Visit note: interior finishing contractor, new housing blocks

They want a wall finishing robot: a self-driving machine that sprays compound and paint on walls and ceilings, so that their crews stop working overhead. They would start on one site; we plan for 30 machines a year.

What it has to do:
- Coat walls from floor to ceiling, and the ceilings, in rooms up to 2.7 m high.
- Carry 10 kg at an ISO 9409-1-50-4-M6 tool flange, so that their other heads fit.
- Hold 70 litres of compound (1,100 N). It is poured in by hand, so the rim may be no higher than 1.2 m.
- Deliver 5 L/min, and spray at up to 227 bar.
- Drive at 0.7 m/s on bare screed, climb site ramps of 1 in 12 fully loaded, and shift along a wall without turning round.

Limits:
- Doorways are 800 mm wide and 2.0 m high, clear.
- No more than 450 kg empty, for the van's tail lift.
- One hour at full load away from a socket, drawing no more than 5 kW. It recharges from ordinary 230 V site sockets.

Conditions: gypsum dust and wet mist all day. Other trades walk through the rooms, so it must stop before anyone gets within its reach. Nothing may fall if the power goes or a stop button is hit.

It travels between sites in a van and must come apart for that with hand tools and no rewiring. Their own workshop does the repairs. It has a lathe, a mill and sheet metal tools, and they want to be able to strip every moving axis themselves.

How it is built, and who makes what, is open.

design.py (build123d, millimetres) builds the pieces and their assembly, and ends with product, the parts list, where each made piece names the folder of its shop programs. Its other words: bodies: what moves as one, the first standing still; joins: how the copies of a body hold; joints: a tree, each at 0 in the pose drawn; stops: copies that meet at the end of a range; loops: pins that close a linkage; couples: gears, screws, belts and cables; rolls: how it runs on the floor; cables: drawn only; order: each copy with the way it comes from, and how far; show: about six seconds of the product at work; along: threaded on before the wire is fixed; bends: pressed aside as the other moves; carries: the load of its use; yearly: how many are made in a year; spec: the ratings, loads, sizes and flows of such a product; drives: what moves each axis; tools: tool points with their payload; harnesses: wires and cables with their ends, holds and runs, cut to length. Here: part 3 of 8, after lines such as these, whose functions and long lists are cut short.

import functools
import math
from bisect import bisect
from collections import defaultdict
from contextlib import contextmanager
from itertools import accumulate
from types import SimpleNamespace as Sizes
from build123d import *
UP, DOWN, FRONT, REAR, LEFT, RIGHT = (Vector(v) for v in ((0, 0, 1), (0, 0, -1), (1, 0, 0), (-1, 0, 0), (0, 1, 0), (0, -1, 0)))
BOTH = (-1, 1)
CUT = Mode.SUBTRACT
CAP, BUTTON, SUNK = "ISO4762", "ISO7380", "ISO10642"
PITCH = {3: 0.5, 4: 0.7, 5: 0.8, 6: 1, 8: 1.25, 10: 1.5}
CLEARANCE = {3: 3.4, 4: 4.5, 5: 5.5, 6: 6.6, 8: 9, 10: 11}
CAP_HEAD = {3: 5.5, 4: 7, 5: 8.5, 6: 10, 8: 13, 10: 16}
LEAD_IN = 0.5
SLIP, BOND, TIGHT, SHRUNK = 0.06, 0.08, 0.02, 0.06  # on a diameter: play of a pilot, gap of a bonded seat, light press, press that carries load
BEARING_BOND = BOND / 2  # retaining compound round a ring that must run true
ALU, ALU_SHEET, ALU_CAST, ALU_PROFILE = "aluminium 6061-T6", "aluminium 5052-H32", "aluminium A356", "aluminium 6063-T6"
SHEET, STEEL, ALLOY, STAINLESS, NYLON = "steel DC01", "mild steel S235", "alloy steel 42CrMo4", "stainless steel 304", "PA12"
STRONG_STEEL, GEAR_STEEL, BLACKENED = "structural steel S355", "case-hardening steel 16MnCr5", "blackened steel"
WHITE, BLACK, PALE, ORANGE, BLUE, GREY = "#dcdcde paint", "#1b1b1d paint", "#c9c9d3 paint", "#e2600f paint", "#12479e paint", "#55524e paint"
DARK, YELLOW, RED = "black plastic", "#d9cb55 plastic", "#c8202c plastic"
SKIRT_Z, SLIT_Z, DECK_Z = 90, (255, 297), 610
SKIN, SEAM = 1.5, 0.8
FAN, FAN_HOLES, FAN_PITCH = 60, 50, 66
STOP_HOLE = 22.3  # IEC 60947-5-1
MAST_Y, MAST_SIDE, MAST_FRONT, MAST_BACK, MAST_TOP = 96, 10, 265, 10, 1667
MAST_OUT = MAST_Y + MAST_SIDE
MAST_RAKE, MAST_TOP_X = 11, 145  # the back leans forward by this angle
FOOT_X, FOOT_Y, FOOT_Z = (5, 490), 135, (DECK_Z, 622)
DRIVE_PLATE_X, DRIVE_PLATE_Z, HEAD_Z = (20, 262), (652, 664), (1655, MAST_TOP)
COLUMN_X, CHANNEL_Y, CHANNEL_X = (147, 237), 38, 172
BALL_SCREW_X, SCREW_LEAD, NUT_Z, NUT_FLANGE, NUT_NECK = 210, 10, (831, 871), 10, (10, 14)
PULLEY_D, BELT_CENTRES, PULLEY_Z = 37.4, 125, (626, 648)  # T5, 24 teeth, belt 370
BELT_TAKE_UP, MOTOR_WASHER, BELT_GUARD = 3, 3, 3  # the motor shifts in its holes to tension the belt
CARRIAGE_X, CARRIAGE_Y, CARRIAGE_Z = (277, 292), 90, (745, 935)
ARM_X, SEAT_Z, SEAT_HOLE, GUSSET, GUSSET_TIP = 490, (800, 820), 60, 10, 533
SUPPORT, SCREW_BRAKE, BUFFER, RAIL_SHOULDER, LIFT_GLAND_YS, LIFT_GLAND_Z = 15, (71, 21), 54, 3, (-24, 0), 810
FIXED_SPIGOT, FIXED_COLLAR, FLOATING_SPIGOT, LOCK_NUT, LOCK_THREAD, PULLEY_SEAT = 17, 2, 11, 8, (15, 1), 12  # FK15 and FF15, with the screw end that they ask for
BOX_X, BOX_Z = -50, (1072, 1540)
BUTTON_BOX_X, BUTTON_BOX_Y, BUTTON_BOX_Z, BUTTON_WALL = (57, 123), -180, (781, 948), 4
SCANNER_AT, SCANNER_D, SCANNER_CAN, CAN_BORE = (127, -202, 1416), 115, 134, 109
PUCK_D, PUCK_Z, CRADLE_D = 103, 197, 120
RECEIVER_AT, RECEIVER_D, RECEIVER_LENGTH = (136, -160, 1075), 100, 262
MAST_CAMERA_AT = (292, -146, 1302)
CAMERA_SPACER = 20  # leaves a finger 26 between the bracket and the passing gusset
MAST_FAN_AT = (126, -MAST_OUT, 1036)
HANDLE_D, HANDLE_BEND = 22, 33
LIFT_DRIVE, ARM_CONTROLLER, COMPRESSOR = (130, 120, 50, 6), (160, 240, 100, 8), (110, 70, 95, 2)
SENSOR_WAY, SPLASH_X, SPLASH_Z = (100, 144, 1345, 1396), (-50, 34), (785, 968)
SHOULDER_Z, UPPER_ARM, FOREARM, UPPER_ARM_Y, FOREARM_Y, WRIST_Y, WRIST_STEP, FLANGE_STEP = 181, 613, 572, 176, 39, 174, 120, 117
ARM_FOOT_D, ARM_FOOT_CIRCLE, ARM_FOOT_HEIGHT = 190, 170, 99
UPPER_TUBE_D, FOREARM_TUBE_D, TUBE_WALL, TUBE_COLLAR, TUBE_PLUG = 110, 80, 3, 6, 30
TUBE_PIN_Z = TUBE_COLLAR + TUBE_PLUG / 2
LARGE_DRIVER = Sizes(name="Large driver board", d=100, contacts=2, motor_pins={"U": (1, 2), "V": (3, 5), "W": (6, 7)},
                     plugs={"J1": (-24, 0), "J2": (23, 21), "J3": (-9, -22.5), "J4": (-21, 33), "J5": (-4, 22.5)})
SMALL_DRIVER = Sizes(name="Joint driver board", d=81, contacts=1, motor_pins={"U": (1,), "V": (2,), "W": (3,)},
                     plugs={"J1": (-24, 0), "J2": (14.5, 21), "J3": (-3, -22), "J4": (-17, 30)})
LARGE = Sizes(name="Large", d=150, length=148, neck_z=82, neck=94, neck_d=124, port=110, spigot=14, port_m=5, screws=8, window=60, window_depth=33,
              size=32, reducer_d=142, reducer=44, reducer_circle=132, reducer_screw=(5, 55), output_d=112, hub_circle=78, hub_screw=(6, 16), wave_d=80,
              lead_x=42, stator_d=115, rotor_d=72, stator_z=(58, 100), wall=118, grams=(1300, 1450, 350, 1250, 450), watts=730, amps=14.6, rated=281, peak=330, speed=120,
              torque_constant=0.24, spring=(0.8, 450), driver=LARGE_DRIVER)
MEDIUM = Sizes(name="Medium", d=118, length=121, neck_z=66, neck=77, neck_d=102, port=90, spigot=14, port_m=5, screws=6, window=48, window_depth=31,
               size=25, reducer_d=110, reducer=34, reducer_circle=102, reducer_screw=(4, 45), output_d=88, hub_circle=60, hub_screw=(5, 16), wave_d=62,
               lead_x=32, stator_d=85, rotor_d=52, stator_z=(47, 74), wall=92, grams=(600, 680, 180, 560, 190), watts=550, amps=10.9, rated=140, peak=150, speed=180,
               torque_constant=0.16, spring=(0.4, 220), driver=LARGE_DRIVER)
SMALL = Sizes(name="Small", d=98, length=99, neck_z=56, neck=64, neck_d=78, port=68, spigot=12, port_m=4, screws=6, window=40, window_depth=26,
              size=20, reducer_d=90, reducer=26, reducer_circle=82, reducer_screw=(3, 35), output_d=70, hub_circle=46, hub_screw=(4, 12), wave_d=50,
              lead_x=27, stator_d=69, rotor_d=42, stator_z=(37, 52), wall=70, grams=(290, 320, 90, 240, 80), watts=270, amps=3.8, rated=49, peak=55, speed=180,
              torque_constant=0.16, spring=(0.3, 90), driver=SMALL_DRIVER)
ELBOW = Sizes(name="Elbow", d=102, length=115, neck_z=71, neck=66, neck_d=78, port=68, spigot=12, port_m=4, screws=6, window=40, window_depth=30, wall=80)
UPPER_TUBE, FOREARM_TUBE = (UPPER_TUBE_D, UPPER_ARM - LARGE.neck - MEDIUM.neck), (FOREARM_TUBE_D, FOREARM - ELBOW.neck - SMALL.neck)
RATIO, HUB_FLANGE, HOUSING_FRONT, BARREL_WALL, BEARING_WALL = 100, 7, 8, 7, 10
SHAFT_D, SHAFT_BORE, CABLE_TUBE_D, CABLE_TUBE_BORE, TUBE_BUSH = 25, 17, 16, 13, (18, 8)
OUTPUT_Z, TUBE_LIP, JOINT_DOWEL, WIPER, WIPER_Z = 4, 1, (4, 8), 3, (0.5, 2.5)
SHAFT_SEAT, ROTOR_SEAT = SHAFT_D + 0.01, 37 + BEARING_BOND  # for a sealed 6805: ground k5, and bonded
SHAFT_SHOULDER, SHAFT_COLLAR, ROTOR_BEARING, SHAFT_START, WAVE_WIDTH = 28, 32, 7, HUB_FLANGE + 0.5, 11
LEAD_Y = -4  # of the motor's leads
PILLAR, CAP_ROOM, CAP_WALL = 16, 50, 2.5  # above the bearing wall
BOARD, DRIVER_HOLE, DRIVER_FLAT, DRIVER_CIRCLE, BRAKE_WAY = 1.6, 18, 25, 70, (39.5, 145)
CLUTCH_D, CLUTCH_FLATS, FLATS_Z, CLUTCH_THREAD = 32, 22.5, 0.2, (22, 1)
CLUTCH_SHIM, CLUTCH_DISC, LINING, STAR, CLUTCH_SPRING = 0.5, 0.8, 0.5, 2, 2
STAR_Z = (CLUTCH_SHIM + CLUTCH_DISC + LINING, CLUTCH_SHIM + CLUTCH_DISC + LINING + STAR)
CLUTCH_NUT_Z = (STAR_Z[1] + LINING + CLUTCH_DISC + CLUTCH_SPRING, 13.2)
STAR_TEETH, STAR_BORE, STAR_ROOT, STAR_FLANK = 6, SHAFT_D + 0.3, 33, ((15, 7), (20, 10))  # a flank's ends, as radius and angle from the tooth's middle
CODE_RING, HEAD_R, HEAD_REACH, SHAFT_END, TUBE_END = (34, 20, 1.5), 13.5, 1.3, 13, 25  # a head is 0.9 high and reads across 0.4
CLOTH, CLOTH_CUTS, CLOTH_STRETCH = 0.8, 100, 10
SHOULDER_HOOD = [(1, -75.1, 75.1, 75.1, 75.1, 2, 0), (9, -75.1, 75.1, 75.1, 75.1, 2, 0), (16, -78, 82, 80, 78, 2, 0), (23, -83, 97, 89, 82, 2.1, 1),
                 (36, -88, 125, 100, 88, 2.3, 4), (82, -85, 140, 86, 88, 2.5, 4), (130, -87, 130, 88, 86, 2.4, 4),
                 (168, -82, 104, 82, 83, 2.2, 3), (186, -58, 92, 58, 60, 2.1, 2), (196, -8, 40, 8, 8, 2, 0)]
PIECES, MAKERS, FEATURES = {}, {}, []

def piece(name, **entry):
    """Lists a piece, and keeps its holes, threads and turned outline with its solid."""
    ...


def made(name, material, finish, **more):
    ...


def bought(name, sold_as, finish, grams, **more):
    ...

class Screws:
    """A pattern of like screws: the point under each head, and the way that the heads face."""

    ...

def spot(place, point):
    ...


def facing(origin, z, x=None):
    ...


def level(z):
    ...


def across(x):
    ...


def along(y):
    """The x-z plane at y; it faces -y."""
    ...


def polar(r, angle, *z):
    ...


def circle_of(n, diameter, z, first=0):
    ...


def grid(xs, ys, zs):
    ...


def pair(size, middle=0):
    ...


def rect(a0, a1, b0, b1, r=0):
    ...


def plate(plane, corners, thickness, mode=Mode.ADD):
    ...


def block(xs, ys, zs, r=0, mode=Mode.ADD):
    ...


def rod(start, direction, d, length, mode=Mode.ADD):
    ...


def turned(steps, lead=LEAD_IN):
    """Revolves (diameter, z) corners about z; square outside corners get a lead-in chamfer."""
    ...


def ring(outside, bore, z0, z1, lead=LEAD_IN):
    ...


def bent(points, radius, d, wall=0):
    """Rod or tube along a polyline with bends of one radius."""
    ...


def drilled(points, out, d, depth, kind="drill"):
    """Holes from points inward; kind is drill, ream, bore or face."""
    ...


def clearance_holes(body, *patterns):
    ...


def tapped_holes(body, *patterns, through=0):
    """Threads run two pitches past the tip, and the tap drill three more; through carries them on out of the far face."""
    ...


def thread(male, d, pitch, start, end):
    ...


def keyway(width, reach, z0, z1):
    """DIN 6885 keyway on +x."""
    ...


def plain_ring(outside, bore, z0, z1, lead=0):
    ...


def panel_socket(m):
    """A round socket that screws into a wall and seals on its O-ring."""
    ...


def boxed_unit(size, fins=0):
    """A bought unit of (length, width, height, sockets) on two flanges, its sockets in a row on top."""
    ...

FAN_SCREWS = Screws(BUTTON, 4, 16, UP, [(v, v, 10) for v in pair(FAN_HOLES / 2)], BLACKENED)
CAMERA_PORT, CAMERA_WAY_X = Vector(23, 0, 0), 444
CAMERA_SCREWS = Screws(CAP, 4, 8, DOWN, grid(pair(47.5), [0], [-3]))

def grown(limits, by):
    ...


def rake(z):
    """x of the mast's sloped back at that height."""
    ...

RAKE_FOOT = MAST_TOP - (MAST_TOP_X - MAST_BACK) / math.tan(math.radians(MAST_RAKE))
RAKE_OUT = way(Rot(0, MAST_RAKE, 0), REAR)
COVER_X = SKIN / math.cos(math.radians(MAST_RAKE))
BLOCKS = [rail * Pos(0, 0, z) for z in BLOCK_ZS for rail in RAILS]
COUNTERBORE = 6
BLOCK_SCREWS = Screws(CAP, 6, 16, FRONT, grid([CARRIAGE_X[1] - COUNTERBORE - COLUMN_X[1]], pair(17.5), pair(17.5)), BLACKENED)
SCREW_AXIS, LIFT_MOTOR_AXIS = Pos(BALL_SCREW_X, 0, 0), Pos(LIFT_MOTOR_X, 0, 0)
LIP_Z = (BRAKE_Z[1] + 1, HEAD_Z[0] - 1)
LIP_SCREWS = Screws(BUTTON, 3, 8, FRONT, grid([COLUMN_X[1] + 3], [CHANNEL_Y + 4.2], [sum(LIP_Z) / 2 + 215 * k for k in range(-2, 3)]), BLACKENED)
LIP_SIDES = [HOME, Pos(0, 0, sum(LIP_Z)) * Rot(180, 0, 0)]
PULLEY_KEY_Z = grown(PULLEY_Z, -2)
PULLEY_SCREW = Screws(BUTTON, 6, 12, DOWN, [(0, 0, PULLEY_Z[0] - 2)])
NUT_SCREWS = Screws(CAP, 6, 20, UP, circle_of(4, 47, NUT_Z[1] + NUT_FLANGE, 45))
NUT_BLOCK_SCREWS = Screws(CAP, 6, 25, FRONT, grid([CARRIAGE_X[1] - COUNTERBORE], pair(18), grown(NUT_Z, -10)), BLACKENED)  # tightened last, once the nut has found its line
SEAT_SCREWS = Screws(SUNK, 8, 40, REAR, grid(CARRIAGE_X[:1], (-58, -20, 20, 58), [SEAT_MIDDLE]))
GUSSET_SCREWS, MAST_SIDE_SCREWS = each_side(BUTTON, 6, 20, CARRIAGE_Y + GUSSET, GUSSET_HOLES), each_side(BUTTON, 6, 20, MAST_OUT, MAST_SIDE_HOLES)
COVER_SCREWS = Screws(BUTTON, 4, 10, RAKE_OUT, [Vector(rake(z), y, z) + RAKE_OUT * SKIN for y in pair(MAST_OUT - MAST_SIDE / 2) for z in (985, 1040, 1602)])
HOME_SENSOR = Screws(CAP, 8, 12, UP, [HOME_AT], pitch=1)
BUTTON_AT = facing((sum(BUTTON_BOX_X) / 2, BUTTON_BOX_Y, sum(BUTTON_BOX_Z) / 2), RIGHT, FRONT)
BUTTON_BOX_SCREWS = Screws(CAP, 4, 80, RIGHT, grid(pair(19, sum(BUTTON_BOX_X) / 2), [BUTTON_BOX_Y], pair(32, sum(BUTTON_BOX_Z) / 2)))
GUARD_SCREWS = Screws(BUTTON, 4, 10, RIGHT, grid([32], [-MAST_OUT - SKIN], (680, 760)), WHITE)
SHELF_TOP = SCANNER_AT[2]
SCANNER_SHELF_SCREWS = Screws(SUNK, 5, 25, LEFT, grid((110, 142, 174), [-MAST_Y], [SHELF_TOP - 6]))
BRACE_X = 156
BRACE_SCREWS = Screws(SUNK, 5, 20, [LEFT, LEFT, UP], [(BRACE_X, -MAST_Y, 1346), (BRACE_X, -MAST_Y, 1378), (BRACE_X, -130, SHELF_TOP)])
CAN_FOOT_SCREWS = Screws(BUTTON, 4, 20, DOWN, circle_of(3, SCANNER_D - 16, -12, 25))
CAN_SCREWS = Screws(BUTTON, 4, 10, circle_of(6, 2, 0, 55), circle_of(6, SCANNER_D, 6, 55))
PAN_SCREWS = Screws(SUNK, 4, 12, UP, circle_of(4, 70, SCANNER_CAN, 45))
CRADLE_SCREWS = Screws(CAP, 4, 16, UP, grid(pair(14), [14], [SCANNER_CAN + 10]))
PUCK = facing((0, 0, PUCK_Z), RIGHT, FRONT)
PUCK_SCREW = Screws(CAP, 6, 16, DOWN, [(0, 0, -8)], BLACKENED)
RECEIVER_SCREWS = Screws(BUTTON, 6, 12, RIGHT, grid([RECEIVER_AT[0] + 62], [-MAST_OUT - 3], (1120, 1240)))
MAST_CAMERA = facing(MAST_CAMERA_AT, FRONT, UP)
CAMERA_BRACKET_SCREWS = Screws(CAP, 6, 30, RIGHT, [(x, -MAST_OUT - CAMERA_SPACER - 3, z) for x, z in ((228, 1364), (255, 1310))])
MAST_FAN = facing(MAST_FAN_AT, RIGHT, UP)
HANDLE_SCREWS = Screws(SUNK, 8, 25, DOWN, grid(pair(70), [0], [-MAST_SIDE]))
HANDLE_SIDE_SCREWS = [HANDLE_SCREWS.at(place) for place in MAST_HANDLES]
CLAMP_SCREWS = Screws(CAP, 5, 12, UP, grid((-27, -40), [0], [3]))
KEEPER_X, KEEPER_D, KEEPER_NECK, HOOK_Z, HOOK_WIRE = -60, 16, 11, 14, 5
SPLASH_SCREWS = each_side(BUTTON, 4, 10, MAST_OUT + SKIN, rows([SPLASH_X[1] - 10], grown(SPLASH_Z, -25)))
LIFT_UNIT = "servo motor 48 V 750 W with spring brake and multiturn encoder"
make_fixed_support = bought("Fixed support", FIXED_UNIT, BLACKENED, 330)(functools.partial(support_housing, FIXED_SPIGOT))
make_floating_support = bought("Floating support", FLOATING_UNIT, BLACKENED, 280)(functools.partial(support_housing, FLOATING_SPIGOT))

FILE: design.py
@bought("Lift motor shaft", LIFT_UNIT, "steel", 200)
def make_lift_motor_shaft():
    with BuildPart() as shaft:
        ring(19, 0, PULLEY_Z[0], DRIVE_PLATE_Z[1] + 56.9)
        key_seat(5.96, 6, PULLEY_KEY_Z, 6)
        tapped_holes(shaft, PULLEY_SCREW)
    return shaft.part


@made("Pulley flange", STAINLESS, "stainless steel")
def make_pulley_flange():
    """Keeps the motor's pulley on its shaft, and the belt on the pulley."""
    return plain_ring(PULLEY_D + 6, CLEARANCE[PULLEY_SCREW.m], PULLEY_Z[0] - 2, PULLEY_Z[0])


# Pulleys and belt are drawn without their teeth
@bought("Motor pulley", "timing pulley T5, 24 teeth, no flanges, bored 19 with keyway", "aluminium", 50)
def make_motor_pulley():
    with BuildPart() as wheel:
        ring(PULLEY_D, 19 + BEARING_BOND, *PULLEY_Z)
        keyway(6, 12.3, *PULLEY_Z)
    return wheel.part


@bought("Screw pulley", "timing pulley T5, 24 teeth, flanged, bored 12 with keyway", "aluminium", 60)
def make_screw_pulley():
    (z0, z1), flange, bore = PULLEY_Z, PULLEY_D + 6, PULLEY_SEAT + TIGHT
    with BuildPart() as wheel:
        turned([(bore, z0), (flange, z0), (flange, z0 + 2), (PULLEY_D, z0 + 2), (PULLEY_D, z1 - 2), (flange, z1 - 2), (flange, z1), (bore, z1)])
        keyway(4, 7.8, *PULLEY_Z)
    return wheel.part


@bought("Motor washer", "heavy washer DIN 7349 M6", "stainless steel", 5)
def make_motor_washer():
    return plain_ring(17, 6.4, -MOTOR_WASHER, 0)


@bought("Lift belt", "timing belt 16 T5 370", "black rubber", 15, material="rubber")
def make_lift_belt():
    with BuildPart() as belt:
        with BuildSketch(level(PULLEY_Z[0] + 3)):
            SlotCenterToCenter(BELT_CENTRES, PULLEY_D + 3)
            SlotCenterToCenter(BELT_CENTRES, PULLEY_D, mode=CUT)
        extrude(amount=16)
    return belt.part


@made("Nut block", ALU, "aluminium")
def make_nut_block():
    with BuildPart() as holder:
        block((BALL_SCREW_X - 30, CARRIAGE_X[0]), pair(30), NUT_Z)
        drilled([(BALL_SCREW_X, 0, NUT_Z[1])], UP, 36, 40, "bore")
        with BuildSketch(level(NUT_Z[0])):  # a neck that runs between the sealing lips
            with Locations([(COLUMN_X[1] + 2, y) for y in pair(NUT_NECK[0] / 2 + 20)]):
                SlotOverall(40, NUT_NECK[1], rotation=90)
        extrude(amount=NUT_Z[1] - NUT_Z[0], mode=CUT)
        tapped_holes(holder, NUT_SCREWS.at(SCREW_AXIS), NUT_BLOCK_SCREWS)
    return holder.part


@made("Carriage plate", ALU, BLACK)
def make_carriage_plate():
    with BuildPart() as carriage:
        plate(across(CARRIAGE_X[0]), rect(*pair(CARRIAGE_Y), *CARRIAGE_Z), CARRIAGE_X[1] - CARRIAGE_X[0])
        drilled([p + FRONT * COUNTERBORE for p, _ in BLOCK_SCREWS.at(*BLOCKS).seats + NUT_BLOCK_SCREWS.seats], FRONT, 11, COUNTERBORE, "bore")
        clearance_holes(carriage, BLOCK_SCREWS.at(*BLOCKS), NUT_BLOCK_SCREWS, SEAT_SCREWS)
        tapped_holes(carriage, *GUSSET_SCREWS, LOOP_SCREWS[1])
    return carriage.part


@made("Arm seat", ALU, BLACK)
def make_arm_seat():
    with BuildPart() as seat:
        with BuildSketch(level(SEAT_Z[0])):
            with BuildLine():
                edge = Polyline((GUSSET_TIP, -CARRIAGE_Y), (CARRIAGE_X[1], -CARRIAGE_Y), (CARRIAGE_X[1], CARRIAGE_Y), (GUSSET_TIP, CARRIAGE_Y))
                ThreePointArc(edge @ 1, (ARM_X + ARM_FOOT_D / 2 + 3, 0), edge @ 0)
            make_face()
            with Locations((ARM_X, 0)):
                Circle(SEAT_HOLE / 2, mode=CUT)
        extrude(amount=SEAT_Z[1] - SEAT_Z[0], dir=UP)
        drilled([(ARM_X + x, y, z) for x, y, z in circle_of(2, ARM_FOOT_CIRCLE, SEAT_Z[1])], UP, 8 - TIGHT, 14, "ream")
        tapped_holes(seat, SEAT_SCREWS, *GUSSET_SCREWS)
        tapped_holes(seat, ARM_FOOT_SCREWS.at(ARM_BASE), through=5)
    return seat.part


@made("Seat gusset", ALU, BLACK)
def make_seat_gusset():
    side, (low, top) = along(-CARRIAGE_Y), SEAT_Z
    with BuildPart() as gusset:
        plate(side, [(CARRIAGE_X[0], top), (CARRIAGE_X[0], CARRIAGE_Z[0]), (322, CARRIAGE_Z[0]), (GUSSET_TIP, low + 2), (GUSSET_TIP, top)], GUSSET)
        plate(side, [(344, low, 3), (344, 767, 3), (466, low, 2)], GUSSET, CUT)
        clearance_holes(gusset, GUSSET_SCREWS[0])
    return gusset.part


@bought("Lift buffer", "cellular polyurethane buffer sleeve 35 x 25 x 54", "black rubber", 15)
def make_lift_buffer():
    return plain_ring(35, 25, 0, BUFFER, 1)


def sealing_lip(side):
    """Two lips shut the screw's channel, and part round the nut block's neck."""
    x, (z0, z1), neck = COLUMN_X[1], LIP_Z, NUT_NECK[0] / 2
    edge = [(CHANNEL_Y + 1, z0), (0.1, z0), (0.1, NUT_Z[0] - 50), (neck, NUT_Z[0]), (neck, NUT_Z[1]), (0.1, NUT_Z[1] + 50), (0.1, z1), (CHANNEL_Y + 1, z1)]
    with BuildPart() as lip:
        block((x, x + 3), sorted((side * CHANNEL_Y, side * (CHANNEL_Y + 8))), LIP_Z)
        plate(across(x + 1), [(side * y, z) for y, z in edge], 1.5)
        clearance_holes(lip, LIP_SCREWS.at(*LIP_SIDES))
    return lip.part


make_left_lip, make_right_lip = (bought(name + " lip", f"polyurethane sealing lip 46 x {LIP_Z[1] - LIP_Z[0]} with steel-cored edge, {name.lower()}", "black rubber", 110, material="rubber")(functools.partial(sealing_lip, side))
                                 for name, side in (("Left", 1), ("Right", -1)))


@bought("Home sensor", "side-sensing inductive sensor M8 x 1 x 60, 24 V, 4 mm", "stainless steel", 14)
def make_home_sensor():
    with BuildPart() as sensor:  # the lower left rail block passes 2 mm beside its tip
        ring(8, 0, -12, 48)
        thread(True, 8, HOME_SENSOR.pitch, (0, 0, 30), (0, 0, -12))
    return sensor.part


def mast_side(y):
    plate(along(y), [(MAST_BACK, FOOT_Z[1]), (MAST_FRONT, FOOT_Z[1]), (MAST_FRONT, MAST_TOP, 4), (MAST_TOP_X, MAST_TOP), (MAST_BACK, RAKE_FOOT)], MAST_SIDE)
    plate(along(y), rect(*SENSOR_WAY, 10), MAST_SIDE, CUT)


@made("Right mast side", ALU, BLACK)
def make_right_mast_side():
    with BuildPart() as side:
        mast_side(-MAST_Y)
        rod(MAST_FAN_AT, LEFT, FAN - 4, MAST_SIDE, CUT)
        rod(BUTTON_AT.position, LEFT, 36, 100, CUT)  # cable way
        clearance_holes(side, MAST_SIDE_SCREWS[0], SCANNER_SHELF_SCREWS, BRACE_SCREWS, HANDLE_SIDE_SCREWS[0])
        tapped_holes(side, COVER_SCREWS, TIE_BAR_SCREWS.at(*TIE_BARS))
        tapped_holes(side, SPLASH_SCREWS[0], BUTTON_BOX_SCREWS, GUARD_SCREWS, RECEIVER_SCREWS, CAMERA_BRACKET_SCREWS, FAN_SCREWS.at(MAST_FAN), through=4)
    return side.part


@made("Left mast side", ALU, BLACK)
def make_left_mast_side():
    with BuildPart() as side:
        mast_side(MAST_OUT)
        clearance_holes(side, MAST_SIDE_SCREWS[1], HANDLE_SIDE_SCREWS[1])
        tapped_holes(side, COVER_SCREWS, TIE_BAR_SCREWS.at(*TIE_BARS))
        tapped_holes(side, SPLASH_SCREWS[1], LOOP_SCREWS[0], SWIVEL_SCREWS.at(SWIVEL), through=4)
    return side.part


@made("Mast cover", SHEET, WHITE)
def make_mast_cover():
    slope = Plane((MAST_BACK, 0, RAKE_FOOT), RIGHT, RAKE_OUT)
    up_slope = lambda z: (z - RAKE_FOOT) / math.cos(math.radians(MAST_RAKE))
    with BuildPart() as cover:
        plate(slope, rect(*pair(MAST_OUT), 0, up_slope(MAST_TOP), 2), SKIN)
        plate(slope, rect(*pair(MAST_Y - 4), up_slope(BOX_Z[0] + 6), up_slope(BOX_Z[1] - 20), 10), SKIN, CUT)
        clearance_holes(cover, COVER_SCREWS)
    return cover.part


@made("Mast box", SHEET, WHITE)
def make_mast_box():
    low, top = BOX_Z[0], BOX_Z[1] - SKIN
    with BuildPart() as box:
        block((BOX_X, MAST_FRONT), pair(MAST_OUT), (low, top), 3 + SKIN)
        block((BOX_X + SKIN, MAST_FRONT), pair(MAST_OUT - SKIN), (low, top), 3, CUT)
        plate(along(MAST_OUT), [(BOX_X, low), (rake(low) - COVER_X, low), (rake(top) - COVER_X, top), (BOX_X, top)], 2 * MAST_OUT, Mode.INTERSECT)
    return box.part


@made("Mast box lid", SHEET, WHITE)
def make_mast_box_lid():
    front, r = rake(BOX_Z[1] - SKIN) - COVER_X, 3 + SKIN
    with BuildPart() as lid:
        plate(level(BOX_Z[1] - SKIN), [(BOX_X, -MAST_OUT, r), (front, -MAST_OUT), (front, MAST_OUT), (BOX_X, MAST_OUT, r)], SKIN)
    return lid.part


@made("Splash guard", SHEET, BLACK)
def make_splash_guard():
    """Shuts the mast's back toward the tank, over the lift's drive and the deck's plugs."""
    (x0, x1), y, t = SPLASH_X, MAST_OUT, SKIN
    half = [(x0, y + t, 3 + t), (x1, y + t, 0), (x1, y, 0), (x0 + t, y, 3)]
    with BuildPart() as guard:
        plate(level(SPLASH_Z[0]), half + [(a, -b, r) for a, b, r in reversed(half)], SPLASH_Z[1] - SPLASH_Z[0])
        clearance_holes(guard, *SPLASH_SCREWS)
    return guard.part


@made("Splash guard lid", SHEET, BLACK)
def make_splash_guard_lid():
    y, r = MAST_OUT + SKIN, 3 + SKIN
    with BuildPart() as lid:
        plate(level(SPLASH_Z[1]), [(SPLASH_X[0], -y, r), (MAST_BACK, -y), (MAST_BACK, y), (SPLASH_X[0], y, r)], SKIN)
    return lid.part


@made("Button box", NYLON, WHITE)
def make_button_box():
    with BuildPart() as box:
        plate(along(-MAST_OUT), rect(*BUTTON_BOX_X, *BUTTON_BOX_Z, 4), -MAST_OUT - BUTTON_BOX_Y)
        plate(along(-MAST_OUT), rect(*grown(BUTTON_BOX_X, -2), *grown(BUTTON_BOX_Z, -2), 2), -MAST_OUT - BUTTON_BOX_Y - BUTTON_WALL, CUT)
        for p, _ in BUTTON_BOX_SCREWS.seats:
            xs = (BUTTON_BOX_X[0], p.X + 5.5) if p.X < BUTTON_AT.position.X else (p.X - 5.5, BUTTON_BOX_X[1])
            plate(along(-MAST_OUT), rect(*xs, *pair(5.5, p.Z)), -MAST_OUT - BUTTON_BOX_Y)
        rod(BUTTON_AT.position, LEFT, STOP_HOLE, BUTTON_WALL, CUT)
        clearance_holes(box, BUTTON_BOX_SCREWS)
    return box.part


@bought("Stop collar", "yellow legend disc 60 mm for a stop button", "#f0cc10 plastic", 4)
def make_stop_collar():
    return plain_ring(60, STOP_HOLE, 0, 1)


@made("Cable guard", SHEET, WHITE)
def make_cable_guard():
    x0, x1, y0, y1, t = MAST_BACK, 48, -MAST_OUT, -172, SKIN
    with BuildPart() as guard:
        plate(level(FOOT_Z[1]), [(x1, y0), (x0, y0, 2 + t), (x0, y1, 2 + t), (x1, y1), (x1, y1 + t), (x0 + t, y1 + t, 2), (x0 + t, y0 - t, 2), (x1, y0 - t)], BUTTON_BOX_Z[0] - FOOT_Z[1])
        clearance_holes(guard, GUARD_SCREWS)
        drilled([(p.X, y1, p.Z) for p, _ in GUARD_SCREWS.seats], RIGHT, 8, t)  # for the driver
    return guard.part

@made("Mast handle", "aluminium 6061-T4", ORANGE)
def make_mast_handle():
    """Both ends sit on the mast's side, behind the path of the carriage's gussets."""
    with BuildPart() as handle:
        bent([(-70, 0, 0), (-70, 0, 60), (70, 0, 60), (70, 0, 0)], HANDLE_BEND, HANDLE_D)
        tapped_holes(handle, HANDLE_SCREWS)
    return handle.part


# The mast drops over four posts in the deck, and its latches hook under their heads. Four M10 then secure it for work
@bought("Latch keeper", "keeper post 16 x 35 with neck, M8 stud and hexagon socket", "zinc steel", 55)
def make_latch_keeper():
    z, d = HOOK_Z + FOOT_Z[1] - DECK_Z + HOOK_WIRE / 2, KEEPER_D
    with BuildPart() as keeper:
        turned([(0, -10), (8, -10), (8, 0), (d, 0), (d, z - 6), (KEEPER_NECK, z - 6), (KEEPER_NECK, z), (d, z), (d, z + 4), (KEEPER_NECK, 35), (0, 35)])
        with BuildSketch(level(35)):
            RegularPolygon(2.5, 6, major_radius=False)
        extrude(amount=-4, mode=CUT)
        thread(True, 8, PITCH[8], (0, 0, 0), (0, 0, -10))
    return keeper.part


@bought("Foot latch", "toggle latch 3 kN", "zinc steel", 160)
def make_foot_latch():
    far, r = KEEPER_X - (KEEPER_NECK + HOOK_WIRE) / 2, (KEEPER_D + 1 + HOOK_WIRE) / 2
    with BuildPart() as latch:
        block((-47, 22), pair(12), (0, 3), 3)
        plate(along(8), [(-20, 3), (22, 3), (22, 30, 6), (-12, 30, 6)], 16)
        rod((0, -r - 2.8, HOOK_Z), LEFT, 9, 2 * r + 5.6)
        bent([(x, y, HOOK_Z) for x, y in ((0, r), (far, r), (far, -r), (0, -r))], r - 0.2, HOOK_WIRE)
        clearance_holes(latch, CLAMP_SCREWS)
    return latch.part


@bought("Latch lever", "toggle latch 3 kN", RED, 30)
def make_latch_lever():
    with BuildPart() as lever:
        plate(along(7), [(22, 16), (68, 12, 5), (68, 28, 5), (22, 26)], 14)
    return lever.part


@made("Scanner shelf", ALU, BLACK)
def make_scanner_shelf():
    (x, y, _), r, zs = SCANNER_AT, SCANNER_D / 2 + 2, (SHELF_TOP - 12, SHELF_TOP)
    with BuildPart() as shelf:
        plate(level(zs[0]), [(x - r + 4, y), (x + r - 2, y), (x + r - 2, -MAST_OUT), (100, -MAST_OUT)], 12)
        rod((x, y, zs[0]), UP, 2 * r, 12)
        rod((x, y, zs[0]), UP, 76, 12, CUT)
        clearance_holes(shelf, CAN_FOOT_SCREWS.at(Pos(SCANNER_AT)), BRACE_SCREWS)
        tapped_holes(shelf, SCANNER_SHELF_SCREWS)
    return shelf.part


@made("Scanner brace", ALU, BLACK)
def make_scanner_brace():
    face, y, z = across(BRACE_X - GUSSET / 2), -MAST_OUT, SHELF_TOP - 12
    with BuildPart() as brace:
        plate(face, [(y, z), (y, z - 74), (y - 4, z - 74), (y - 96, z - 4), (y - 96, z)], GUSSET)
        plate(face, [(y - 11, z - 9, 4), (y - 11, z - 52, 4), (y - 68, z - 9, 4)], GUSSET, CUT)
        tapped_holes(brace, BRACE_SCREWS)
    return brace.part


@made("Can foot", ALU, "aluminium")
def make_can_foot():
    with BuildPart() as foot:
        ring(CAN_BORE - 2 * SLIP, 88, 0, 12)
        tapped_holes(foot, CAN_FOOT_SCREWS, CAN_SCREWS, through=4)
    return foot.part


@made("Scanner can", ALU, BLACK)
def make_scanner_can():
    with BuildPart() as can:
        turned([(CAN_BORE, 0), (SCANNER_D, 0), (SCANNER_D, SCANNER_CAN), (52, SCANNER_CAN), (52, SCANNER_CAN - 5), (CAN_BORE, SCANNER_CAN - 5)])
        clearance_holes(can, PAN_SCREWS, CAN_SCREWS)
    return can.part


PAN_UNIT = "hollow rotary servo actuator 24 V 20 W, 30:1, with encoder"


@bought("Pan motor", PAN_UNIT, BLACK, 600)
def make_pan_motor():
    with BuildPart() as motor:
        ring(82, 50.1, SCANNER_CAN - 55, SCANNER_CAN - 5)
        tapped_holes(motor, PAN_SCREWS)
    return motor.part


@bought("Pan output", PAN_UNIT, "steel", 200)
def make_pan_output():
    with BuildPart() as output:
        ring(50, 24, SCANNER_CAN - 55, SCANNER_CAN + 2)
        tapped_holes(output, CRADLE_SCREWS)
    return output.part


@made("Puck cradle", NYLON, DARK)
def make_puck_cradle():
    z, back, r = SCANNER_CAN + 2, 6, CRADLE_D / 2
    with BuildPart() as cradle:
        rod((0, back, PUCK_Z), RIGHT, CRADLE_D, back + 72)
        block(pair(r), (-60, -14), (PUCK_Z - 40, PUCK_Z + 44), mode=CUT)
        rod((0, 0, z), UP, SCANNER_D, 8)
        plate(along(back + 2), [(-r + 4, z), (r - 4, z), (r - 4, PUCK_Z + r - 4, 16), (4 - r, PUCK_Z + r - 4, 16)], back + 2)
        for x in pair(36):
            plate(across(x - 3), [(back, z), (40, z), (40, z + 24), (back + 8, PUCK_Z + 48), (back, PUCK_Z + 48)], 6)
        rod((0, 0, PUCK_Z), RIGHT, PUCK_D + 1, 72, CUT)
        rod((0, -4, z), UP, 18, 22, CUT)
        clearance_holes(cradle, CRADLE_SCREWS, PUCK_SCREW.at(PUCK))
    return cradle.part


PUCK_UNIT = "16-beam lidar puck 103 mm, 24 V 8 W"


@bought("Lidar puck", PUCK_UNIT, "#1c262c plastic", 680)
def make_lidar_puck():
    with BuildPart() as puck:
        ring(PUCK_D, 0, 0, 60)
        tapped_holes(puck, PUCK_SCREW)
    return puck.part


@bought("Puck top", PUCK_UNIT, "#8d8a90 paint", 150)
def make_puck_top():
    with BuildPart() as top:
        turned([(0, 60), (PUCK_D, 60), (PUCK_D, 72, 4), (0, 72)])
    return top.part


@bought("Air receiver", "stainless air receiver 2 L 16 bar with brackets, safety valve and drain valve", "stainless steel", 1600)
def make_air_receiver():
    d, top, wall_y = RECEIVER_D, RECEIVER_LENGTH, -MAST_OUT - RECEIVER_AT[1]
    screws = RECEIVER_SCREWS.at(Pos(RECEIVER_AT).inverse())
    with BuildPart() as receiver:
        turned([(0, -42), (9, -42), (9, -26), (18, -26), (18, -2), (d, 0, 6), (d, top - 14, 14), (22, top), (22, top + 14), (14, top + 14), (14, top + 26), (0, top + 26)], lead=0)
        for p, _ in screws.seats:
            block((-15, p.X + 12), (wall_y - 3, wall_y), pair(12, p.Z))
            block(pair(15), (d / 2 - 5, wall_y), pair(12, p.Z))
        clearance_holes(receiver, screws)
    return receiver.part


@made("Mast camera bracket", ALU_SHEET, "aluminium")
def make_mast_camera_bracket():
    (x, y, z), wall = MAST_CAMERA_AT, -MAST_OUT - CAMERA_SPACER
    with BuildPart() as bracket:
        plate(level(z - 62), [(205, wall), (x, wall, 6), (x, y - 18), (x - 3, y - 18), (x - 3, wall - 3, 3), (205, wall - 3)], 142)
        plate(along(wall), [(205, z + 70), (205, z - 62), (272, z - 62)], 3, CUT)
        drilled([spot(MAST_CAMERA, CAMERA_PORT)], FRONT, 20, 3)
        clearance_holes(bracket, CAMERA_BRACKET_SCREWS, CAMERA_SCREWS.at(MAST_CAMERA))
    return bracket.part


@bought("Camera spacer", "spacer sleeve 6.4 x 15 x 20", "aluminium", 8)
def make_camera_spacer():
    return plain_ring(15, 6.4, -3 - CAMERA_SPACER, -3)


@bought("Lift servo drive", "servo drive 48 V 20 A, two brake outputs, home input, safe torque off over CANopen Safety", GREY, 800)
def make_lift_servo_drive():
    return boxed_unit(LIFT_DRIVE, fins=8)


@bought("Arm controller", "arm controller 48 V 1200 W, 2400 W for 2 s, with safe position monitoring, CAN, USB and 150 W of 24 V outputs", GREY, 4300)
def make_arm_controller():
    return boxed_unit(ARM_CONTROLLER)


@bought("Compressor", "air compressor 24 V 60 W 7 bar with pressure switch", "aluminium", 1300)
def make_compressor():
    return boxed_unit(COMPRESSOR, fins=6)


# ---------------------------------------------------------------- arm joints, each along z from its output face

ARM_BASE = Pos(ARM_X, 0, SEAT_Z[1])
ARM_FOOT_SCREWS = Screws(CAP, 8, 25, UP, circle_of(4, ARM_FOOT_CIRCLE, 10, 45))
ARM_SOCKET_TURN = 135
ARM_SOCKET = Screws(CAP, 20, 10, Vector(polar(1, ARM_SOCKET_TURN, 0)), [polar(LARGE.neck_d / 2 - 1.5, ARM_SOCKET_TURN, 72)], pitch=1.5)
BRAKE_PLACE = Rot(0, 0, 120)
BRAKE_SCREWS = Screws(CAP, 3, 8, UP, grid([31], pair(11), [2]))
BOARD_SCREWS = Screws(CAP, 3, 6, UP, circle_of(3, DRIVER_CIRCLE, BOARD, 60))
PILLAR_STUDS = Screws(CAP, 3, 6, UP, circle_of(3, DRIVER_CIRCLE, 0, 60))
JOINT_RING_Z = PILLAR + BOARD + HEAD_REACH
COLLAR_GRUB = Screws(CAP, 3, 5, FRONT, [(CABLE_TUBE_D / 2 + 5, 0, TUBE_END - 2.2)])


def port_screws(j):
    """Radial screws through a port's wall into the spigot; the port's mouth is z = 0."""
    angles = [(k + 0.5) * 360 / j.screws for k in range(j.screws)]
    return Screws(SUNK, j.port_m, 16 if j.port_m == 5 else 10, [polar(1, a, 0) for a in angles], [polar(j.neck_d / 2, a, -j.spigot / 2) for a in angles])


def neck_mouth(j):
    return facing((j.neck, 0, j.neck_z), FRONT, UP)


def reducer_screws(j):
    return Screws(CAP, *j.reducer_screw, DOWN, circle_of(j.screws, j.reducer_circle, HOUSING_FRONT, 180 / j.screws), BLACKENED)


def hub_screws(j):
    return Screws(CAP, *j.hub_screw, DOWN, circle_of(j.screws, j.hub_circle, OUTPUT_Z - HUB_FLANGE), BLACKENED)


def hub_dowel(j):
    return Vector(polar(j.hub_circle / 2, 180 / j.screws, OUTPUT_Z))


def cap_screws(j):
    return Screws(CAP, 3, 12, UP, circle_of(3, j.d - BARREL_WALL, j.length + 5, 60))


def barrel(j, front, inside):
    """A barrel with its neck, the neck's port, and the cable window between the two."""
    rod((0, 0, j.neck_z), FRONT, j.neck_d, j.neck)
    rod((0, 0, 0), UP, j.d - 4, j.length, CUT)
    turned([(j.d, front, 0), (j.d, j.length, 0)] + inside)
    drilled([(j.neck, 0, j.neck_z)], FRONT, j.port, j.spigot + 0.5, "bore")
    drilled([(j.neck, 0, j.neck_z + (j.port - j.window) / 2 - 1)], FRONT, j.window, j.window_depth, "bore")


def joint_housing(j):
    seat, back = HOUSING_FRONT + j.reducer, j.wall - BEARING_WALL
    inside = [(j.d - 2 * BARREL_WALL, j.length), (j.d - 2 * BARREL_WALL, j.wall), (ROTOR_SEAT, j.wall), (ROTOR_SEAT, j.wall - ROTOR_BEARING), (34, j.wall - ROTOR_BEARING), (34, back), (j.stator_d - 5, back),
              (j.stator_d - 5, j.stator_z[1]), (j.stator_d + BOND, j.stator_z[1]), (j.stator_d + BOND, seat), (j.reducer_d + SLIP, seat), (j.reducer_d + SLIP, HOUSING_FRONT)]
    with BuildPart() as housing:
        barrel(j, HOUSING_FRONT, inside)
        drilled([(j.lead_x, LEAD_Y, j.wall)], UP, 9, BEARING_WALL)  # for the motor's leads
        tapped_holes(housing, reducer_screws(j), cap_screws(j))
        tapped_holes(housing, PILLAR_STUDS.at(Pos(0, 0, j.wall)), BRAKE_SCREWS.at(Pos(0, 0, j.wall) * BRAKE_PLACE), through=4)
        clearance_holes(housing, port_screws(j).at(neck_mouth(j)))
    return housing.part


def hub_d(j):
    return min(j.neck_d - 4, j.reducer_circle - CAP_HEAD[j.reducer_screw[0]] - 1)


def joint_hub(j, stretch=0):
    """Its rim is the pilot over the reducer's output, and a dowel clocks it."""
    spigot, inside, end = j.port - SLIP, j.port - (18 if j.port_m == 5 else 12), -stretch - j.spigot
    floor, seat = OUTPUT_Z - HUB_FLANGE, CABLE_TUBE_D + BOND
    with BuildPart() as hub:
        turned([(inside, end), (spigot, end), (spigot, -stretch), (hub_d(j), -stretch), (hub_d(j), HUB_FLANGE), (j.output_d, HUB_FLANGE), (j.output_d, OUTPUT_Z),
                (seat, OUTPUT_Z), (seat, floor + TUBE_LIP), (CABLE_TUBE_BORE, floor + TUBE_LIP), (CABLE_TUBE_BORE, floor), (inside, floor)])
        drilled([hub_dowel(j)], UP, JOINT_DOWEL[0] - TIGHT, HUB_FLANGE, "ream")
        clearance_holes(hub, hub_screws(j))
        tapped_holes(hub, port_screws(j).at(Pos(0, 0, -stretch)))
    return hub.part


def joint_seal(j):
    """Carries the felt wiper that runs on the hub; the reducer's own lip keeps its grease in."""
    bore, (z0, z1) = hub_d(j) + 2 * WIPER, WIPER_Z
    with BuildPart() as seal:
        turned([(bore, z0), (j.d, z0), (j.d, HOUSING_FRONT), (j.d - 7, HOUSING_FRONT), (j.d - 7, z1), (bore, z1)])
    return seal.part


def joint_cap(j):
    top = j.wall + CAP_ROOM
    with BuildPart() as cap:
        turned([(j.d, j.length), (j.d, top + CAP_WALL, 12), (0, top + CAP_WALL), (0, top), (j.d - 2 * CAP_WALL, top, 12 - CAP_WALL), (j.d - 2 * CAP_WALL, j.length)], lead=0)
        for a in (60, 180, 300):
            plate(level(j.length).rotated((0, 0, a)), [(j.d / 2 - 11, -6, 4), (j.d / 2 - 1, -6), (j.d / 2 - 1, 6), (j.d / 2 - 11, 6, 4)], 5)
            rod(polar(j.d / 2 - BARREL_WALL / 2 + 0.5, a, j.length + 5), UP, 8, 40, CUT)
        clearance_holes(cap, cap_screws(j))
    return cap.part


def rotor_shaft(j):
    """The rear bearing is pressed home on the end of the magnets' seat, and the clutch's spring holds it there: this sets the encoder's gap."""
    d, collar, (neck, pitch), (bush, length) = SHAFT_SEAT, (HOUSING_FRONT + j.reducer, j.stator_z[0]), CLUTCH_THREAD, TUBE_BUSH
    bearing, shoulder, end = j.wall - ROTOR_BEARING, j.wall + CLUTCH_NUT_Z[0], j.wall + SHAFT_END
    with BuildPart() as shaft:
        turned([(SHAFT_BORE, SHAFT_START), (d, SHAFT_START), (d, collar[0]), (SHAFT_COLLAR, collar[0]), (SHAFT_COLLAR, collar[1]), (SHAFT_SHOULDER, collar[1]),
                (SHAFT_SHOULDER, bearing), (d, bearing), (d, shoulder), (neck, shoulder), (neck, end), (bush, end), (bush, end - length), (SHAFT_BORE, end - length)])
        threaded_neck(neck, pitch, end, shoulder)
        for side in BOTH:
            block(sorted((side * CLUTCH_FLATS / 2, side * d)), pair(d), (j.wall + FLATS_Z, shoulder), mode=CUT)
    return shaft.part


def rotor_spacer(j):
    """The front bearing stops on it, and keeps the wave generator against the shaft's collar."""
    return plain_ring(SHAFT_SHOULDER + LEAD_IN, SHAFT_D + 0.1, SHAFT_START + ROTOR_BEARING, HOUSING_FRONT + j.reducer - WAVE_WIDTH, 0.3)


def wave_spring(thickness, waves=5):
    """Free height 2.5, fitted 2; it is drawn a little into the disc and the nut."""
    low, high = grown((CLUTCH_NUT_Z[0] - CLUTCH_SPRING, CLUTCH_NUT_Z[0] - thickness), 0.1)
    height = lambda a: (low + high) / 2 + (high - low) / 2 * math.cos(math.radians(waves * a))
    rims = [Edge.make_spline([polar(d / 2, a, height(a)) for a in range(0, 360, 9)], periodic=True) for d in (SHAFT_D + 0.5, CLUTCH_D)]
    with BuildPart() as spring:
        add(Solid.extrude(Face.make_surface_from_curves(*rims), UP * thickness))
    return spring.part


def cable_tube(j):
    return plain_ring(CABLE_TUBE_D, CABLE_TUBE_BORE, OUTPUT_Z - HUB_FLANGE + TUBE_LIP, j.wall + TUBE_END)


def reducer_ring(j):
    with BuildPart() as outer:
        ring(j.reducer_d, j.output_d + 0.1, HOUSING_FRONT, HOUSING_FRONT + j.reducer)
        clearance_holes(outer, reducer_screws(j))
    return outer.part


def reducer_output(j):
    d, seat, end = j.output_d - SLIP, SHAFT_START + ROTOR_BEARING, HOUSING_FRONT + j.reducer - 1
    with BuildPart() as output:
        turned([(ROTOR_SEAT, OUTPUT_Z), (d, OUTPUT_Z), (d, end), (j.wave_d + 0.4, end), (j.wave_d + 0.4, end - 11), (34, end - 11), (34, seat), (ROTOR_SEAT, seat)])
        drilled([hub_dowel(j)], DOWN, JOINT_DOWEL[0] + SLIP, 5)
        tapped_holes(output, hub_screws(j))
    return output.part


def joint_pieces(j):
    """The pieces of one joint size."""
    reducer = f"strain wave reducer size {j.size}, {RATIO}:1, with sealed crossed-roller bearing"
    motor = f"frameless servo motor {j.stator_d} mm, 48 V {j.watts} W, {j.torque_constant} N m/A"
    seat = HOUSING_FRONT + j.reducer
    return [listed(functools.partial(make, *sizes)) for listed, make, *sizes in (
        (made(j.name + " housing", ALU_CAST, "#b4b8be paint"), joint_housing, j),
        (made(j.name + " hub", "aluminium 7075-T6", "aluminium"), joint_hub, j),
        (made(j.name + " seal ring", NYLON, DARK), joint_seal, j),
        (made(j.name + " cap", NYLON, "#8fb4d2 plastic"), joint_cap, j),
        (made(j.name + " rotor shaft", ALLOY, "steel"), rotor_shaft, j),
        (made(j.name + " rotor spacer", ALU, "aluminium"), rotor_spacer, j),
        (made(j.name + " cable tube", ALU, "aluminium"), cable_tube, j),
        (bought(j.name + " reducer ring", reducer, "steel", j.grams[0]), reducer_ring, j),
        (bought(j.name + " reducer output", reducer, "steel", j.grams[1]), reducer_output, j),
        (bought(j.name + " wave generator", reducer, "steel", j.grams[2]), plain_ring, j.wave_d, SHAFT_SEAT + BEARING_BOND, seat - WAVE_WIDTH, seat, LEAD_IN),
        (bought(j.name + " stator", motor, "copper", j.grams[3]), plain_ring, j.stator_d, j.rotor_d + 1, *j.stator_z, LEAD_IN),
        (bought(j.name + " rotor", motor, "steel", j.grams[4]), plain_ring, j.rotor_d, SHAFT_SHOULDER + BOND, *j.stator_z, LEAD_IN),
        (bought(j.name + " wiper", f"oiled felt ring {hub_d(j):g} x {WIPER} x 2", "grey felt", 1, material="felt"), plain_ring, hub_d(j) + 2 * WIPER, hub_d(j) - 0.6, *WIPER_Z),
        (bought(j.name + " wave spring", f"wave spring 25 x 32, 17-7 PH, {j.spring[1]} N at 2 mm", "stainless steel", round(2.3 * j.spring[0], 1), flexible=True), wave_spring, j.spring[0]))]


(make_large_housing, make_large_hub, make_large_seal_ring, make_large_cap, make_large_rotor_shaft, make_large_rotor_spacer, make_large_cable_tube,
 make_large_reducer_ring, make_large_reducer_output, make_large_wave_generator, make_large_stator, make_large_rotor, make_large_wiper, make_large_wave_spring) = joint_pieces(LARGE)
(make_medium_housing, make_medium_hub, make_medium_seal_ring, make_medium_cap, make_medium_rotor_shaft, make_medium_rotor_spacer, make_medium_cable_tube,
 make_medium_reducer_ring, make_medium_reducer_output, make_medium_wave_generator, make_medium_stator, make_medium_rotor, make_medium_wiper, make_medium_wave_spring) = joint_pieces(MEDIUM)
(make_small_housing, make_small_hub, make_small_seal_ring, make_small_cap, make_small_rotor_shaft, make_small_rotor_spacer, make_small_cable_tube,
 make_small_reducer_ring, make_small_reducer_output, make_small_wave_generator, make_small_stator, make_small_rotor, make_small_wiper, make_small_wave_spring) = joint_pieces(SMALL)


@made("Long wrist hub", "aluminium 7075-T6", "aluminium")
def make_long_wrist_hub():
    return joint_hub(SMALL, WRIST_Y - FOREARM_Y - WRIST_STEP)


@piece("Rotor bearing inner", bought="BEARING 6805")
def make_rotor_bearing_inner():
    return plain_ring(28.8, 25, 0, ROTOR_BEARING)


@piece("Rotor bearing outer", bought="BEARING 6805")
def make_rotor_bearing_outer():
    return plain_ring(37, 29.2, 0, ROTOR_BEARING, 0.3)


@bought("Clutch shim", "precision shim ring 25 x 28 x 0.5", "steel", 0.5)
def make_clutch_shim():
    return plain_ring(SHAFT_SHOULDER, SHAFT_D + 0.1, 0, CLUTCH_SHIM)


# The star is free on the shaft, between two lined and sprung discs. When the pin catches it, it slips at 4.5, 2.2 or 0.9 N m at the linings' least friction:
# 1.6 to 1.8 times the joint's rated torque, and 2 to 2.4 times at their most, which is under the reducer's momentary limit. The pin takes 300 N at most
@made("Brake star", "wear steel 450 HB", "steel")
def make_brake_star():
    """The flanks are undercut: a tooth meets the pin's side with its tip, square to the pin's axis, and can't push it back."""
    with BuildPart() as star:
        rod((0, 0, STAR_Z[0]), UP, STAR_ROOT, STAR)
        for middle in range(0, 360, 360 // STAR_TEETH):
            plate(level(STAR_Z[0]), [polar(r, middle + side * a) for side in BOTH for r, a in STAR_FLANK[::-side]], STAR)
        rod((0, 0, STAR_Z[0]), UP, STAR_BORE, STAR, CUT)
    return star.part


@bought("Clutch lining", "resin-bonded friction facing 32 x 25.3 x 0.5, friction 0.35 to 0.45 on steel, at rest and sliding", "brown plastic", 0.3)
def make_clutch_lining():
    return plain_ring(CLUTCH_D, STAR_BORE, 0, LINING)


@made("Friction disc", STAINLESS, "stainless steel")
def make_friction_disc():
    with BuildPart() as disc:
        rod((0, 0, 0), UP, CLUTCH_D, CLUTCH_DISC)
        with BuildSketch():
            Circle(SHAFT_D / 2 + 0.1)
            Rectangle(CLUTCH_FLATS + 0.2, CLUTCH_D, mode=Mode.INTERSECT)
        extrude(amount=CLUTCH_DISC, mode=CUT)
    return disc.part


@made("Clutch nut", "free-cutting steel 11SMnPb30", BLACKENED)
def make_clutch_nut():
    """Tightened on the shaft's shoulder with thread locker, it sets the spring's height; its recess holds the motor's code ring."""
    (d, pitch), (z0, z1), seat = CLUTCH_THREAD, CLUTCH_NUT_Z, CODE_RING[0] + BOND
    with BuildPart() as nut:
        turned([(d, z0), (37, z0), (37, z1 + 1), (seat, z1 + 1), (seat, z1), (d, z1, 0)])
        thread(False, d, pitch, (0, 0, z0), (0, 0, z1))
        for side in BOTH:
            drilled([(side * 18.5, 0, z0 + 3)], FRONT * side, 3, 4)  # for a hook spanner
    return nut.part


# Without power the pin springs in between the star's teeth; it is drawn pulled back, as one with its coil
@bought("Brake solenoid", "spring-applied pin brake solenoid 48 V 3 W, hardened 5 mm pin in a guide", "blue paint", 16)
def make_brake_solenoid():
    with BuildPart() as solenoid:
        block((25, 37), pair(14.5), (0, 2), 2)
        block((24, 38), pair(7), (2, 12), 1)
        block((21.5, 25), pair(4.5), (0, 7))
        rod((21, 0, 3), FRONT, 5, 1)
        clearance_holes(solenoid, BRAKE_SCREWS)
    return solenoid.part


CODE_RING_UNIT = "absolute magnetic nonius ring 34 x 20, 32 and 31 pole pairs, on a steel back"  # its field dies away within 2 mm


@bought("Motor encoder ring", "motor's " + CODE_RING_UNIT, BLACKENED, 5)
def make_motor_encoder_ring():
    return plain_ring(*CODE_RING[:2], CLUTCH_NUT_Z[1], PILLAR - HEAD_REACH)


@bought("Joint encoder ring", "joint's " + CODE_RING_UNIT, BLACKENED, 5)
def make_joint_encoder_ring():
    return plain_ring(*CODE_RING[:2], JOINT_RING_Z, JOINT_RING_Z + CODE_RING[2])


@made("Encoder collar", ALU, "aluminium")
def make_encoder_collar():
    """Stops on the cable tube's end, and comes off with its ring to free the board."""
    bore, pilot, back, top = CABLE_TUBE_D + SLIP, CODE_RING[1] - BOND, JOINT_RING_Z + CODE_RING[2], TUBE_END + TUBE_LIP
    with BuildPart() as collar:
        turned([(bore, JOINT_RING_Z), (pilot, JOINT_RING_Z), (pilot, back), (26, back), (26, top), (CABLE_TUBE_BORE, top), (CABLE_TUBE_BORE, TUBE_END), (bore, TUBE_END)], 0.3)
        tapped_holes(collar, COLLAR_GRUB)
    return collar.part


@piece("Collar set screw", bought="ISO4026 M3x5")
def make_collar_set_screw():
    return plain_ring(COLLAR_GRUB.m, 0, -COLLAR_GRUB.length, 0, 0.4)


@bought("Tube bush", "polymer plain bush 16 x 18 x 8", "#d8d2b0 plastic", 1)
def make_tube_bush():
    return plain_ring(TUBE_BUSH[0] + SHRUNK, CABLE_TUBE_D + 0.1, -TUBE_BUSH[1], 0)


@piece("Joint dowel", bought="ISO2338 4x8")
def make_joint_dowel():
    return plain_ring(JOINT_DOWEL[0], 0, 0, JOINT_DOWEL[1], 0.4)


@bought("Board pillar", "hexagon spacer M3 x 16, male and female", "brass", 3)
def make_board_pillar():
    with BuildPart() as pillar:
        with BuildSketch():
            RegularPolygon(2.5, 6, major_radius=False)
        extrude(amount=PILLAR)
        rod((0, 0, 0), DOWN, 3, 6)
        rod((0, 0, PILLAR), DOWN, 3, 7, CUT)
        thread(True, 3, 0.5, (0, 0, 0), (0, 0, -6))
        thread(False, 3, 0.5, (0, 0, PILLAR), (0, 0, PILLAR - 7))
    return pillar.part


def driver_board(driver):
    with BuildPart() as board:
        with BuildSketch():
            Circle(driver.d / 2)
            Circle(DRIVER_HOLE / 2, mode=CUT)
            with Locations((DRIVER_FLAT + 15, 0)):  # ways for the bus and the motor's leads, and for the brake's
                RectangleRounded(30, 24, 4, mode=CUT)
            with Locations(polar(*BRAKE_WAY)):
                Circle(4, mode=CUT)
        extrude(amount=BOARD)
        drilled([p for p, _ in BOARD_SCREWS.seats], UP, 3.2, BOARD)
    return board.part


@made(SMALL_DRIVER.name, "FR4", "green plastic")
def make_joint_driver_board():
    return driver_board(SMALL_DRIVER)


@made(LARGE_DRIVER.name, "FR4", "green plastic")
def make_large_driver_board():
    return driver_board(LARGE_DRIVER)


@made("Arm foot", ALU, "aluminium")
def make_arm_foot():
    j, top = LARGE, ARM_FOOT_HEIGHT
    with BuildPart() as foot:
        turned([(150, 0), (ARM_FOOT_D, 0), (ARM_FOOT_D, 12), (j.neck_d, 48, 70), (j.neck_d, top), (j.port, top), (j.port, top - j.spigot - 1), (106, top - j.spigot - 1), (106, 40)])
        drilled([p + UP * 30 for p, _ in ARM_FOOT_SCREWS.seats], UP, 18, 30, "bore")
        drilled(circle_of(2, ARM_FOOT_CIRCLE, 0), DOWN, 8.1, 9)
        (seat, out), = ARM_SOCKET.seats
        drilled([seat + out * 5], out, 26, 5, "face")  # for the socket's O-ring
        tapped_holes(foot, ARM_SOCKET)
        clearance_holes(foot, ARM_FOOT_SCREWS, port_screws(j).at(Pos(0, 0, top)))
    return foot.part


@bought("Arm socket", "panel socket M23, 4 pins, 60 V 28 A, with flying leads", "nickel", 45)
def make_arm_socket():
    return panel_socket(ARM_SOCKET.m)


@piece("Foot dowel", bought="ISO2338 8x20")
def make_foot_dowel():
    return plain_ring(8, 0, 0, 20, 0.8)


@made("Elbow bracket", ALU_CAST, "#b4b8be paint")
def make_elbow_bracket():
    j, bore = ELBOW, ELBOW.d - 2 * BARREL_WALL
    inside = [(bore, j.length), (bore, MEDIUM.spigot + 1), (MEDIUM.port, MEDIUM.spigot + 1), (MEDIUM.port, 0)]
    with BuildPart() as elbow:
        barrel(j, 0, inside)
        tapped_holes(elbow, cap_screws(j))
        clearance_holes(elbow, port_screws(j).at(neck_mouth(j)), port_screws(MEDIUM).at(Rot(180, 0, 0)))
    return elbow.part


@made("Elbow cap", NYLON, "#8fb4d2 plastic")
def make_elbow_cap():
    return joint_cap(ELBOW)


def tube_end(j, tube_d):
    """A spigot for the port, and a plug that is bonded into the tube."""
    spigot, plug, collar = j.port - SLIP, tube_d - 2 * TUBE_WALL - 0.3, max(tube_d, j.neck_d - 6)
    bore, top = j.port - (18 if j.port_m == 5 else 12), TUBE_COLLAR + TUBE_PLUG
    with BuildPart() as end:
        turned([(bore, -j.spigot), (spigot, -j.spigot), (spigot, 0), (collar, 0), (collar, TUBE_COLLAR), (plug, TUBE_COLLAR), (plug, top), (plug - 6, top), (plug - 6, TUBE_COLLAR), (bore, TUBE_COLLAR)])
        drilled([(tube_d / 2, 0, TUBE_PIN_Z)], FRONT, JOINT_DOWEL[0] + TIGHT, JOINT_DOWEL[1], "ream")
        tapped_holes(end, port_screws(j))
    return end.part


def link_pins(tube_d, length):
    """One dowel in each end, on one line, keeps the two joints parallel while the glue sets."""
    return grid([tube_d / 2], [0], (TUBE_PIN_Z, length - TUBE_PIN_Z))


def arm_tube(tube_d, length):
    with BuildPart() as tube:
        ring(tube_d, tube_d - 2 * TUBE_WALL, TUBE_COLLAR, length - TUBE_COLLAR, lead=0)
        drilled(link_pins(tube_d, length), FRONT, JOINT_DOWEL[0] - TIGHT, JOINT_DOWEL[1], "ream")
    return tube.part


@made("Shoulder tube end", ALU, "aluminium")
def make_shoulder_tube_end():
    return tube_end(LARGE, UPPER_TUBE_D)


@made("Elbow tube end", ALU, "aluminium")
def make_elbow_tube_end():
    return tube_end(MEDIUM, UPPER_TUBE_D)


@made("Forearm tube end", ALU, "aluminium")
def make_forearm_tube_end():
    return tube_end(SMALL, FOREARM_TUBE_D)


@made("Upper arm tube", ALU, "aluminium")
def make_upper_arm_tube():
    return arm_tube(*UPPER_TUBE)


@made("Forearm tube", ALU, "aluminium")
def make_forearm_tube():
    return arm_tube(*FOREARM_TUBE)


# ---------------------------------------------------------------- sleeve: two panels a link, sewn along z = 0


def cloth_point(rows, side, u, v):
    """The inside of the cloth at u along its rows and v half turns round it; the folds run on the bias."""
    k = min(max(int(u), 0), len(rows) - 2)
    t, values = u - k, []
    for before, a, b, after in zip(rows[max(k - 1, 0)], rows[k], rows[k + 1], rows[min(k + 2, len(rows) - 1)]):
        p, q = (2 * (b - a) * s / (b - a + s) if (b - a) * s > 0 else 0 for s in (a - before if k else b - a, after - b if k < len(rows) - 2 else b - a))
        values.append(a + t * (p + t * (3 * (b - a) - 2 * p - q + t * (p + q - 2 * (b - a)))))
    x, y0, y1, high, low, n, fold = values
    c, s = math.cos(math.pi * v), math.sin(math.pi * v)
    wave = fold * (0.65 * math.sin(x / 13 + side * 5 * c) + 0.35 * math.sin(x / 7.5 - 4 * c)) if abs(s) > 1e-9 else 0
    wave = wave * s * s + fold * c * c * 0.8 * math.sin(x / 8.5)
    full = (abs(c) ** n + abs(s) ** n) ** (-1 / n)
    return Vector(x, (y0 + y1) / 2 + ((y1 - y0) / 2 * full + wave) * c, side * ((high if side > 0 else low) * full + wave) * s)


def cloth_sections(rows, side, around=20):
    """For each cut across the panel, points on the inside and on the outside of the cloth."""
    fine = [[cloth_point(rows, side, i / 16, v) for v in (0, 0.25, 0.5, 0.75, 1)] for i in range(16 * len(rows) - 15)]
    run = [0, *accumulate(sum((q - p).length for p, q in zip(a, b)) / 5 for a, b in zip(fine, fine[1:]))]
    for s in (run[-1] * k / CLOTH_CUTS for k in range(CLOTH_CUTS + 1)):
        i = min(bisect(run, s), len(run) - 1) - 1
        u, inner, outer = (i + (s - run[i]) / (run[i + 1] - run[i])) / 16, [], []
        for v in (k / around for k in range(around + 1)):
            p = cloth_point(rows, side, u, v)
            normal = (cloth_point(rows, side, u, v + 0.001) - cloth_point(rows, side, u, v - 0.001)).cross(cloth_point(rows, side, u + 0.001, v) - p).normalized() * side
            inner.append(p)
            outer.append(p + Vector(0, normal.Y, normal.Z * (0 < v < 1)) * (CLOTH / (1 - normal.X ** 2)))
        yield inner, outer


def cloth_curve(points):
    return Edge.make_spline(points, parameters=list(range(len(points))))


def cloth_loft(wires):
    """A loft in stretches, with flat faces along the seams."""
    faces = [f for k in range(0, CLOTH_CUTS, CLOTH_STRETCH) for f in Shell.make_loft(wires[k:k + CLOTH_STRETCH + 1]).faces()]
    return Solid(Shell([Face(f.outer_wire()) if f.bounding_box(optimal=False).size.Z < 0.01 else f for f in faces] + [Face(wires[0]), Face(wires[-1])]))


def sleeve_panel(rows, side, hem_y, keep, slant):
    """Half a link's sleeve, open toward the next link at hem_y."""
    wires = [Wire([cloth_curve(outer), Edge.make_line(outer[-1], inner[-1]), cloth_curve(inner[::-1]), Edge.make_line(inner[0], outer[0])]) for inner, outer in cloth_sections(rows, side)]
    FEATURES.append(dict(kind="cloth", rows=rows, side=side, slant=slant))
    with BuildPart() as panel:
        add(cloth_loft(wires), clean=False)
        split(bisect_by=along(hem_y).rotated((0, 0, slant)), keep=keep)
        if slant:  # the ends are trimmed square to the hem
            for corner, inward in (((rows[0][0], rows[0][2]), FRONT), (rows[-1][:2], REAR)):
                split(bisect_by=Plane(corner, z_dir=inward.rotate(Axis.Z, slant)))
    return panel.part


def sleeve_panels(name, rows, hem_y, keep=Keep.TOP, slant=0):
    return [made(f"{name} {half} panel", "fabric", YELLOW)(functools.partial(sleeve_panel, rows, side, hem_y, keep, slant)) for half, side in (("back", -1), ("front", 1))]


make_shoulder_back_panel, make_shoulder_front_panel = sleeve_panels("Shoulder", SHOULDER_HOOD, 87)
